We are a university acoustics group studying flight at the millimetre scale.
We need a tiny rotor flier that is driven only by ultrasound, with a surface to launch it from, for our own experiments.

1. Quantity: 50 fliers a year, each with its launch surface.
2. Power: our array below the flier, at a fixed 40 kHz, focused 30 mm above its emitters. It gives up to 1,800 Pa rms there. The flier should lift off at 400 Pa or less.
3. Flight: free take-off, hover at 2 to 3 mm, and landing, staying upright with no control. The camera sees 5 mm above the launch surface; flights should stay inside that, hard starts included.
4. Speed: it must bear 13,000 rpm, the peak of a hard start.
5. Size: turning circle up to 7 mm, height up to 1.5 mm.
6. Mass: up to 250 µg. Fliers should lie within 15% of the nominal mass, so that runs compare.
7. Launch surface: it lies on a wire ring in the rig, which we bend to suit. The sound has to reach the flier through it. The flier may land up to 1 mm off centre.
8. Steered flights: the same flier also runs on our 0.03 mm guide wire, threaded from below. It must spin freely there and lean no more than 5 degrees on a straight wire.
9. Handling: we lift fliers with a vacuum pen that has a 0.4 mm tip. A blade should survive a push of 1 mN at its tip.
10. Environment: a closed, dry laboratory rig with still air at room temperature.
11. Cost: aim for 300 euros for a flier and its launch surface, labour included.

# The design

**What the sound has to carry**

1. **Work to a flier of 184 µg.** That leaves room under the 250 µg limit for print scatter. Its weight is 184 × 10⁻⁹ kg × 9.81 = 1.8 µN. The 1 mN push at a blade's tip is over 500 times that, so handling sizes the blade roots. Spin hardly loads them: at 13,000 rpm (1,361 rad/s) a plain blade from 1.08 to 3.04 mm sees ρω²(R² − r²)/2 = 0.01 MPa.

2. **Turn a rotor with the jets; don't lift with them directly.** A hollow resonator with a neck blows a narrow jet and draws air back from all sides, which leaves a net thrust. I estimate 2.4 µN a jet at 300 Pa, still to be tested. Three jets pointing down would give 7.2 µN, ample lift, but nothing would keep the body upright. Pointing the same way round the hub, they spin it, and the spin steadies it without control.

3. **Use three equal sectors.** With two, the body has unequal inertia about its two level axes and tends to wobble. A fourth adds a third to the mass and writing time of the sectors. Each sector has one resonator, one blade and a pair of arms.

**Tuning a ball of air to 40 kHz**

4. **Choose a ball with a short neck over a quarter-wave tube.** A tube would be about 2.1 mm long, with wall friction along all of it and a long free end to hold. The ball is 0.75 mm across and 0.78 mm high.

5. **Set the pitch with the neck.** The cavity holds about 0.215 mm³. The bore is 0.175 mm across and 0.03 mm long. End effects add 0.133 mm, the viscous layer 0.011 mm, and the wider collar behind counts as 0.040 mm, so the effective length is 0.214 mm. Then f = 343/2π × √(0.02405/(0.215 × 0.214)) × 1,000 = 39.5 kHz. A bore 0.005 mm larger raises this by about 0.7 kHz, so the bore is held to ±0.002 mm. Its outer edge stays sharp to shed the jet.

6. **Keep the shell at 0.01 mm.** Even 10 kPa inside gives only pr/2t = 10 × 0.375/0.02 = 188 kPa of stress. Each shell weighs about π × 0.75² × 0.01 × 1.18 = 21 µg, so doubling the wall would add about 60 µg to the flier. Going thinner makes the mass scatter worse: ±0.0005 mm on each face is already 10% of this wall.

7. **Put the balls 1.17 mm from the axis.** Three jets then give 3 × 2.4 × 1.17 = 8.4 nN m at 300 Pa. Friction under the foot is small: 0.3 × 1.8 µN × 0.19 mm = 0.1 nN m.

**Lift from very slow air**

8. **Run the blades out to 3.04 mm.** The turning circle is 6.08 mm. Hover at 5,900 rpm needs a mean lift coefficient of 0.67: 1.8 µN over ½ × 1.2 × 3 × 0.00044 × 618² × (3.04³ − 1.08³)/3 × 10⁻⁹. With tips at 2.5 mm the same coefficient would need about 8,000 rpm.

9. **Use a steep, cambered plate.** The Reynolds number at the tip is only about 55, so the blade needs a large angle to reach that coefficient. The chord is 0.44 mm at 22 degrees. A Gurney flap, 0.06 mm deep from the blade's back, hangs from the trailing edge.

10. **Mount the blades at the ball tops.** The flap ends 0.09 mm above the top of the bore, and the neck's mouth lies 0.25 mm behind the trailing edge, so the jet leaves clear of the blade.

11. **Keep the skin thin and the root solid.** The skin is 0.008 mm behind a 0.04 mm spar. Toward the ball, spar and flap widen into a solid haunch. Where the flap bears on the ball, a flat inside the cavity thickens the shell to about 0.03 mm. I estimate 42 MPa under the 1 mN push, against about 60 MPa for the resin; this is to be tested.

**A frame that holds thin shells**

12. **Hold each ball at both poles.** One arm under the ball would send all the blade's bending through a 0.01 mm shell. Two decks, each 0.05 mm thick and 0.71 mm apart, take it at top and bottom. Slim posts at the hub and flat ties just inboard of the balls join them. The cavity cuts into the lower arm, so a 0.02 mm pad beneath restores most of the thickness there.

13. **Guide the wire in two short bores.** Both are 0.08 mm across, and their outer ends are 0.77 mm apart. On the 0.03 mm wire the flier can lean 0.05/0.77, or 3.7 degrees. A 45 degree funnel in the foot and a cone under the upper hub lead the wire in from below.

14. **Stand it on a tube.** The foot is 0.4 mm across with a 0.02 mm wall, and keeps the arms 0.15 mm off the launch surface. The hub's flat top, 0.52 mm across, takes the vacuum pen.

**One print, and a launch surface off the shelf**

15. **Write the whole flier in clear acrylate resin.** Its 0.156 mm³ would weigh about 1,230 µg in steel. Moulded half shells would need tools and gluing, which 50 a year and the cost aim won't carry. Two-photon lithography makes the hollow balls and 0.008 mm skins in one piece; ordinary resin printers are too coarse.

16. **Buy a stainless TEM grid for the launch surface.** A polished plate would block the sound from below. Foil etched to order would work but costs more than a stock 200 mesh grid. Holes of 0.09 mm at 0.125 mm pitch leave 52% of the meshed area open. The disc is 3.05 mm across, so the whole foot stays on it up to 1.3 mm off centre.

17. **End hard starts at a mesh stop.** One that peaks at 13,000 rpm would carry the flier to an estimated 9 mm, out of the camera's view. A removable disc of 0.05 mm stainless foil, 4.5 mm above the grid, ends the climb. A flier hovering at 3 mm reaches 3.96 mm and clears it by 0.54 mm. The holes are 0.4 mm wide at 0.5 mm pitch: 64% of the meshed area is open, yet the 0.52 mm hub can't enter. Three legs stand 4.55 mm from the axis, 1.51 mm outside the blades' circle. Their flat feet run in under the flier to the grid's plain rim and end 1.35 mm from the axis, so the flier's foot clears them up to 1.15 mm off centre. The stop weighs about 14.6 mg, or 143 µN, 13 times the flier's lift of 11 µN at 13,000 rpm.

There are no motors, separate bearings, cables or hoses on the flier.

**Making**

- Write foot first along the spin axis, so that the three sectors come out alike.
- Start each pad on a break-off pillar; the pads begin 0.13 mm above the sole and would otherwise start loose.
- Print sample necks first and correct the bore.
- Change the wash several times, since each cavity drains only through its neck.
- Dry at the critical point, and check that the cavities are empty before the final cure.
- Break off the pillars and weigh. Accept 166 to 202 µg; a cavity left full adds over 200 µg.
- Etch the stop in one piece from foil, and fold its legs and feet on half-etched lines.

**Assembly and service**

1. Lay the grid's plain rim on the rig's wire ring.
2. Set the flier on it with the vacuum pen, blades up. For steered flights, first pass the wire up through a hole near the grid's middle, then lower the flier over its end.
3. Lower the stop over the flier, with its feet between the blades, onto the grid's rim, and centre it on the grid with the gauge, closer than 0.15 mm. A guide wire passes through the stop's middle hole.
4. Raise the array's voltage slowly until the flier lifts; lower it to land.
5. To reach the flier, centre the stop over it, turn the stop until its feet lie between the blades, and lift it off. Keep hold of the stop throughout: over a flier that landed off centre, a foot leaves the grid's rim.
6. Replace a damaged flier, grid or stop whole.

**Check against the brief**

- 50 a year: to be tested. Direct writing needs no tooling, but the time for each print has to be measured.
- Lift-off by 400 Pa: to be tested. I estimate 290 Pa for a nominal print, and lift of 1.26 times its weight at 330 Pa.
- Upright take-off, hover at 2 to 3 mm and landing, all without control: to be tested.
- Flights within 5 mm: to be tested. A hard start would carry the flier to an estimated 9 mm, but the stop ends its climb at 3.54 mm, where its top is at 3.54 + 0.96 = 4.5 mm. How the blades take the knock, whether the flier stays upright after it, whether the stop stays put and how much sound its mesh throws back have to be tested, as has lifting the stop off without touching the flier.
- 13,000 rpm: to be tested. Spin stress is negligible, but shaking by the sound may add 1 to 6 MPa.
- Size: met, 6.08 mm across against 7 mm, and 0.96 mm high against 1.5 mm.
- Mass: met, 184 µg nominal and 202 µg at most, against 250 µg; weighing holds each flier within 10%, against 15%.
- Launch surface: landing 1 mm off centre isn't shown. With the stop 0.15 mm off, its feet leave 1.35 − 0.15 − 0.2 = 1.00 mm, and nothing for errors in etching and folding, so the stop needs a gauge, not yet drawn, that centres it more closely. How much sound the mesh, its plain rim and the stop's feet hold back is to be tested.
- Guide wire: met for lean, at 3.7 degrees, or 0.052/0.77 = 3.9 degrees with the widest bores, against 5; free spin is to be tested.
- Vacuum pen: to be tested. The 0.52 mm flat seats the 0.4 mm tip, but the guide bore in its middle leaks air into the pen.
- 1 mN at the blade's tip: to be tested.
- Environment: not shown. Nothing on the flier needs sealing in dry, still air, but dry resin can hold a static charge and so light a flier may cling to the grid, stop or pen. A way to discharge it has to be chosen before release, and tried.
- Cost: not costed. The single print, its small volume and the stock grid serve it; the etched stop adds to it. Print time, grid, stop and labour have to be priced against the 300 euros before release.

The weak spots are the neck's tight tuning, slow draining, skins that fingers would crush, and a tall stop on a narrow stand.

design.py (build123d, millimetres) builds the pieces and their assembly, and ends with product, the parts list, where each made piece names the folder of its shop programs. Its other words: bodies: what moves as one, the first standing still; joints: a tree, each at 0 in the pose drawn; holds_by: the pair that keeps a setting, or hand, or load; cables: drawn only; order: each copy with the way it comes from, and how far; show: about six seconds of the product at work; comes_out: pulls right out; yearly: how many are made in a year; spec: the ratings, loads, sizes and flows of such a product; balances: it walks, flies, swims or balances.

FILE: design.py
"""Ultrasound-driven rotor microflier: three Helmholtz resonators spin a three-bladed rotor, all in one resin print."""

import math

from build123d import *


# The three sectors are alike. Each is drawn along +x with its jet blowing to +y, so the flier turns clockwise from above.
SECTORS = 3
HEADING = 195
HEIGHT = 0.96

# Foot
FOOT_D = 0.4
FOOT_H = 0.15
FOOT_WALL = 0.02  # the foot is a tube, open below

# Guide: for steered flights the hub is threaded on the rig's long wire of 0.03; it takes off and hovers without one
GUIDE_BORE = 0.08
GUIDE_LAND = 0.01
FUNNEL_WALL = 0.01  # a funnel of 45 degrees leads from the foot's whole hollow into the lower bore
UPPER_CONE_D = 0.3  # leads the wire into the upper bore

# Frame: two decks, each a hub with three arms, tied by posts
HUB_D = 0.52
ARM_W = 0.14
ARM_BLEND = 0.1
LOWER_T = 0.05
UPPER_T = 0.05
POST_R = 0.23  # from the spin axis
POST_D = 0.04
TIE_R = 0.75  # from the spin axis
TIE_W = 0.12
TIE_T = 0.02
PAD_D = 0.14
PAD_H = 0.02
PAD_ROUND = 0.015

# Resonator: 0.22 mm3 of air behind a hollow collar and its straight bore rings at 39.6 kHz, the air's viscosity included
DRIVE_HZ = 40000
BALL_R = 1.17  # from the spin axis
BALL_Z = 0.55
BALL_D = 0.75
BALL_H = 0.78
SHELL = 0.01
NECK_BORE = 0.175  # sets the tuning: 0.005 moves it by 0.7 kHz
NECK_LAND = 0.03  # the bore's length; behind it the collar is as thin as the shell
NECK_D = 0.26
NECK_MOUTH = 0.45  # from the ball's centre
NECK_LIP = 0.03
NECK_BLEND = 0.05

# Blade: the nose leads, and the tail lies on the side of the jet
ROOT_R = 1.08  # from the spin axis
TIP_R = 3.04  # from the spin axis
CHORD = 0.44
PITCH = 22
CAMBER = 0.025
SKIN = 0.008
NOSE_Y = -0.21
NOSE_Z = 0.95
SPAR_H = 0.04
SPAR_W = 0.04
SPAR_ROUND = 0.015
TIP_ROUND = 0.28
FLAP_H = 0.06
FLAP_T = 0.01
RIB_W = 0.02
RIB_H = 0.01
RIBS = [(1.67, 2.0), (2.24, 2.15)]  # from the spin axis, at the nose and at the tail

# Blade root: under the skin, spar and flap widen into a solid haunch on the ball's shoulder. It bears 1 mN on the tip, 500 times the flier's weight
HAUNCH_R = 1.44  # from the spin axis
HAUNCH_NOSE_R = 1.6  # where its edge meets the spar
HAUNCH_TAIL_R = 2.1  # where the flap starts to widen
FLAP_ROOT_T = 0.035
HAUNCH_BLEND = 0.25
DOUBLER_T = 0.02  # a flat in the cavity thickens the shell where the flap bears on it

# Launch grid: a standard TEM grid of 200 mesh. It is flat, so the foot spins and lands anywhere on it, and open, so the sound
# passes it from below, as it would not a polished plate. In use its rim lies on a wire ring of the rig
GRID_D = 3.05
GRID_T = 0.02
GRID_RIM = 0.2
GRID_PITCH = 0.125
GRID_HOLE = 0.09
GRID_GRAMS = 0.00073

# Stop: a mesh of folded foil that keeps hard starts in the camera's view, 5 above the grid. Its feet lie on the grid's rim, under the flier
STOP_Z = 4.5  # from the grid's top to the mesh
STOP_D = 9
STOP_T = 0.05
STOP_RIM = 0.25
STOP_PITCH = 0.5
STOP_HOLE = 0.4  # the hub can't enter it
STOP_LEG_R = 4.6  # from the spin axis to a leg's outer face
STOP_LEG_W = 0.3
STOP_FOOT_R = 1.35  # from the spin axis to the feet's inner ends
STOP_GRAMS = 0.0146

# What the print must hold, plus or minus
FACE_TOL = 0.0005
BORE_TOL = 0.002
MASS_TOL = 0.1  # of the mass

# Flight
GRAMS = 184e-6
TOP_RPM = 13000
HOVER = 2.5

TAIL_Y = NOSE_Y + CHORD * math.cos(math.radians(PITCH))
TAIL_Z = NOSE_Z - CHORD * math.sin(math.radians(PITCH))
FOOT_BORE = FOOT_D - 2 * FOOT_WALL
LOWER_TOP = FOOT_H + LOWER_T
UPPER_Z = HEIGHT - UPPER_T


def blade_section(above, nose_depth, tail_depth, nose_round=0.0):
    """Across the blade: from its cambered back, raised by above, down to a belly that hangs so deep at nose and tail."""
    with BuildSketch(Plane.YZ) as section:
        with BuildLine():
            back = SagittaArc((NOSE_Y, NOSE_Z + above), (TAIL_Y, TAIL_Z + above), CAMBER)
            belly = SagittaArc((NOSE_Y, NOSE_Z - nose_depth), (TAIL_Y, TAIL_Z - tail_depth), CAMBER)
            Line(back @ 0, belly @ 0)
            Line(back @ 1, belly @ 1)
        make_face()
        if nose_round:
            fillet(section.vertices().group_by(Axis.X)[0], nose_round)
    return section.sketch


def blade_plan(nose_inset, inset):
    """The blade from above, from its root on the ball to a tip of two arcs, drawn in from its nose and from its other edges."""
    root, tip, nose, tail = ROOT_R + inset, TIP_R - inset, NOSE_Y + nose_inset, TAIL_Y - inset
    point = (tip, TAIL_Y - TIP_ROUND)
    nose_r, tail_r = point[1] - nose, tail - point[1]
    with BuildSketch() as plan:
        with BuildLine():
            Polyline((tip - tail_r, tail), (root, tail), (root, nose), (tip - nose_r, nose))
            RadiusArc((tip - nose_r, nose), point, -nose_r)
            RadiusArc(point, (tip - tail_r, tail), -tail_r)
        make_face()
    return plan.sketch


def hollow_plan():
    """What is open under the skin: all within spar and flap but the haunch."""
    nose, tail = NOSE_Y + SPAR_W, TAIL_Y - FLAP_T
    with BuildSketch() as plan:
        add(blade_plan(SPAR_W, FLAP_T))
        Polygon((ROOT_R, nose), (HAUNCH_NOSE_R, nose), (HAUNCH_R, 0), (HAUNCH_R, TAIL_Y - FLAP_ROOT_T), (HAUNCH_TAIL_R, tail), (ROOT_R, tail), align=None, mode=Mode.SUBTRACT)
        fillet(plan.vertices().sort_by_distance((HAUNCH_NOSE_R, nose))[0], HAUNCH_BLEND)
    return plan.sketch


def blade():
    """A cambered skin behind a rounded spar. The Gurney flap hangs from its tail and runs on round the tip; two ribs slant across its back and down the flap."""
    with BuildPart() as hollow:
        extrude(blade_section(-SKIN, 2 * FLAP_H, 2 * FLAP_H), TIP_R)
        extrude(hollow_plan(), HEIGHT, mode=Mode.INTERSECT)
    with BuildPart() as ribs:
        extrude(blade_section(RIB_H, SKIN / 2, SKIN / 2), TIP_R)
        with BuildSketch(Plane.YZ):
            with Locations((TAIL_Y, TAIL_Z - FLAP_H)):
                Rectangle(RIB_H, FLAP_H + RIB_H, align=Align.MIN)
        extrude(amount=TIP_R)
        with BuildSketch():
            for nose_r, tail_r in RIBS:
                SlotCenterPoint(center=(tail_r, TAIL_Y - FLAP_T), point=(nose_r, NOSE_Y + SPAR_W), height=RIB_W)
        extrude(amount=HEIGHT, mode=Mode.INTERSECT)
    with BuildPart() as wing:
        extrude(blade_section(0, SPAR_H, FLAP_H, SPAR_ROUND), TIP_R + BALL_R)
        extrude(blade_plan(-SKIN, 0), HEIGHT, mode=Mode.INTERSECT)
        add(hollow.part, mode=Mode.SUBTRACT)
        add(ribs.part)
    return wing.part


def flask(wall, reach, lip=0.0):
    """A ball with a collar blended into its equator, a little taller than wide; smaller by wall all round, and the collar ends at reach."""
    ball_r, collar_r = BALL_D / 2 - wall, NECK_D / 2 - wall
    root = (collar_r, math.sqrt(ball_r ** 2 - collar_r ** 2))
    with BuildPart() as body:
        with BuildSketch() as profile:
            with BuildLine():
                ThreePointArc((0, -ball_r), (ball_r, 0), root)
                Polyline(root, (collar_r, reach), (0, reach), (0, -ball_r))
            make_face()
            fillet(profile.vertices().sort_by_distance(root)[0], NECK_BLEND + wall)
            if lip:
                fillet(profile.vertices().sort_by_distance((collar_r, reach))[0], lip)
        revolve(axis=Axis.Y)
        scale(by=(1, 1, BALL_H / BALL_D), about=(0, 0, 0))
    return body.part


def cavity():
    """The air in a resonator, in its collar and in the straight bore, whose outer edge stays sharp to shed the jet."""
    to_flap = Vector(HAUNCH_R - BALL_R, TAIL_Y, TAIL_Z - FLAP_H - BALL_Z)
    with BuildPart() as air:
        add(flask(SHELL, NECK_MOUTH - NECK_LAND))
        split(bisect_by=Plane(to_flap, z_dir=to_flap).offset(-SHELL - DOUBLER_T), keep=Keep.BOTTOM)
        with BuildSketch(Plane.ZX):
            Circle(NECK_BORE / 2)
        extrude(amount=NECK_MOUTH + SHELL)
    return air.part


def deck(z, thickness, bore):
    """A hub with three arms that end round at the balls' poles."""
    with BuildPart() as plate:
        with BuildSketch(Plane.XY.offset(z)) as plan:
            Circle(HUB_D / 2)
            with PolarLocations(BALL_R / 2, SECTORS):
                SlotCenterToCenter(BALL_R, ARM_W)
            fillet(plan.vertices().group_by(lambda v: round(math.hypot(v.X, v.Y), 3))[0], ARM_BLEND)
            Circle(bore / 2, mode=Mode.SUBTRACT)
        extrude(amount=thickness)
    return plate.part


def foot():
    """A tube, roofed by a thin funnel that rises from its wall to the lower guide bore."""
    outer, inner, bore = FOOT_D / 2, FOOT_BORE / 2, GUIDE_BORE / 2
    throat = LOWER_TOP - GUIDE_LAND
    skirt = throat - (inner - bore)
    rise = FUNNEL_WALL * math.sqrt(2)
    with BuildPart() as tube:
        with BuildSketch(Plane.XZ):
            Polygon((inner, 0), (outer, 0), (outer, FOOT_H), (inner, FOOT_H), (inner, skirt + rise),
                    (bore + rise, throat), (bore + rise, LOWER_TOP), (bore, LOWER_TOP), (bore, throat), (inner, skirt), align=None)
        revolve(axis=Axis.Z)
    return tube.part


def make_flier():
    """One print, with no screws or glue. Fingers would crush it: it is lifted by the flat top of its hub with a vacuum pen."""
    stem, lower, upper = foot(), deck(FOOT_H, LOWER_T, FOOT_BORE), deck(UPPER_Z, UPPER_T, GUIDE_BORE)
    shell, wing, air = flask(0, NECK_MOUTH, NECK_LIP), blade(), cavity()
    with BuildPart() as flier:
        # Foot and lower deck, with a rounded pad under each ball
        add(stem)
        add(lower)
        with BuildSketch(Plane.XY.offset(FOOT_H)):
            with PolarLocations(BALL_R, SECTORS):
                Circle(PAD_D / 2)
        extrude(amount=-PAD_H)
        fillet(flier.edges(Select.LAST).group_by(Axis.Z)[0], PAD_ROUND)
        # Round posts at the hub, flat ties beside the balls, and the upper deck on them, coned from below
        with BuildSketch(Plane.XY.offset(LOWER_TOP)):
            with PolarLocations(POST_R, SECTORS):
                Circle(POST_D / 2)
            with PolarLocations(TIE_R, SECTORS):
                Rectangle(TIE_T, TIE_W)
        extrude(amount=UPPER_Z - LOWER_TOP)
        add(upper)
        with Locations((0, 0, UPPER_Z)):
            Cone(UPPER_CONE_D / 2, GUIDE_BORE / 2, UPPER_T - GUIDE_LAND, align=(Align.CENTER, Align.CENTER, Align.MIN), mode=Mode.SUBTRACT)
        # Resonators and blades; each cavity is open through its neck alone
        with PolarLocations(0, SECTORS):
            add(wing)
            with Locations((BALL_R, 0, BALL_Z)):
                add(shell)
                add(air, mode=Mode.SUBTRACT)
    return flier.part


def make_launch_grid():
    """A foil disc with square holes inside a plain rim."""
    across = round(GRID_D / GRID_PITCH)
    reach = GRID_D / 2 - GRID_RIM - GRID_HOLE / 2
    with BuildPart() as grid:
        with BuildSketch():
            Circle(GRID_D / 2)
            with Locations([hole for hole in GridLocations(GRID_PITCH, GRID_PITCH, across, across) if hole.position.length < reach]):
                Rectangle(GRID_HOLE, GRID_HOLE, mode=Mode.SUBTRACT)
        extrude(amount=GRID_T)
    return grid.part


def make_stop():
    """A mesh disc on three legs with feet turned in, drawn from the disc's underside. A guide wire can pass through its middle hole."""
    reach = STOP_D / 2 - STOP_RIM - STOP_HOLE / 2
    across = 2 * int(reach / STOP_PITCH) + 1
    tab, inner = STOP_D / 2 - 0.1, STOP_LEG_R - STOP_T
    with BuildPart() as leg:
        with BuildSketch(Plane.XZ):
            Polygon((tab, 0), (inner, 0), (inner, STOP_T - STOP_Z), (STOP_FOOT_R, STOP_T - STOP_Z),
                    (STOP_FOOT_R, -STOP_Z), (STOP_LEG_R, -STOP_Z), (STOP_LEG_R, STOP_T), (tab, STOP_T), align=None)
        extrude(amount=STOP_LEG_W / 2, both=True)
    with BuildPart() as stop:
        with BuildSketch():
            Circle(STOP_D / 2)
            with Locations([hole for hole in GridLocations(STOP_PITCH, STOP_PITCH, across, across) if hole.position.length < reach]):
                Rectangle(STOP_HOLE, STOP_HOLE, mode=Mode.SUBTRACT)
        extrude(amount=STOP_T)
        with PolarLocations(0, SECTORS):
            add(leg.part)
    return stop.part


if __name__ == "__main__":
    flier, launch_grid, stop = make_flier(), make_launch_grid(), make_stop()
    assembly = Compound(children=[
        Location((0, 0, GRID_T), (0, 0, HEADING)) * flier,  # Flier-1
        Location((0, 0, 0)) * launch_grid,  # Launch grid-1
        Location((0, 0, GRID_T + STOP_Z), (0, 0, HEADING + 180 / SECTORS)) * stop,  # Stop-1
    ])

product = {
    "name": "Ultrasound-driven rotor microflier",
    "yearly": 50,
    "pieces": {
        "Flier": {"folder": "flier", "material": "resin", "finish": "clear #c3c414 plastic"},
        "Launch grid": {"bought": "TEM grid 3.05 mm, 200 mesh, stainless", "material": "stainless steel 304", "finish": "stainless steel", "grams": GRID_GRAMS},
        "Stop": {"folder": "stop", "material": "stainless steel 304", "finish": "stainless steel"},
    },
    "bodies": {"rig": ["Launch grid-1"], "flier": ["Flier-1"], "stop": ["Stop-1"]},
    # The flier stands free on its foot, and no pin or bearing holds it. The jets turn it, the air under its blades carries it off the grid, and it lands on its foot.
    # The stop ends its climb. It stands on the grid's rim by its weight, turns there under the flier, and lifts off with its feet between the blades.
    "joints": [
        {"name": "flight", "type": "turn-slide", "on": "rig", "moves": "flier", "at": [0, 0, GRID_T], "axis": [0, 0, 1], "range": [0, STOP_Z - HEIGHT], "comes_out": True, "holds_by": "load"},
        {"name": "stand", "type": "turn-slide", "on": "rig", "moves": "stop", "at": [0, 0, GRID_T], "axis": [0, 0, 1], "range": [0, STOP_Z], "comes_out": True, "holds_by": "load"},
    ],
    # The flier has no motor, supply, board or cable. Its power is sound at 40 kHz from the rig's array of 16 x 16 emitters, 30 mm below the grid,
    # which gives up to about 1,800 Pa at the necks on 18 V (all pressures rms). The voltage is the throttle.
    # Estimates, for each jet and for the rotor:
    #   300 Pa: 2.4 uN,  8.4 nN m,  6,100 rpm; the heaviest print leaves the grid and hovers, a nominal one from 5,900 rpm
    #   330 Pa: 2.7 uN,  9.3 nN m,  6,500 rpm; lift is 1.26 times the weight, and 1.19 times that of the heaviest print
    #   900 Pa: 8.4 uN, 29.4 nN m, 13,000 rpm; the peak of a hard start, in the air; lift is 6 times the weight
    "cables": [],
    "order": [{"put": ["Launch grid-1"]}, {"put": ["Flier-1"], "from": [0, 0, 1], "travel": 2 * HEIGHT}, {"put": ["Stop-1"], "from": [0, 0, 1], "travel": 2 * HEIGHT}],
    "show": [
        {"move": {"flight.turn": -60}, "seconds": 0.4, "steady": True},
        {"move": {"flight.turn": -210}, "seconds": 0.5, "steady": True},
        {"move": {"flight.turn": -750, "flight.slide": 1.3 * HOVER}, "seconds": 1.1, "steady": True},
        {"move": {"flight.turn": -1020, "flight.slide": HOVER}, "seconds": 0.8, "steady": True},
        {"move": {"flight.turn": -1560}, "seconds": 1.5, "steady": True},
        {"move": {"flight.turn": -2010, "flight.slide": 0}, "seconds": 1.4, "steady": True},
        {"move": {"flight.turn": -2160}, "seconds": 0.8, "steady": True},
    ],
    "balances": True,
    "spec": {"grams": GRAMS + GRID_GRAMS + STOP_GRAMS, "rpm": TOP_RPM},  # the flier's 184 micrograms, and estimates for the grid and the stop
}
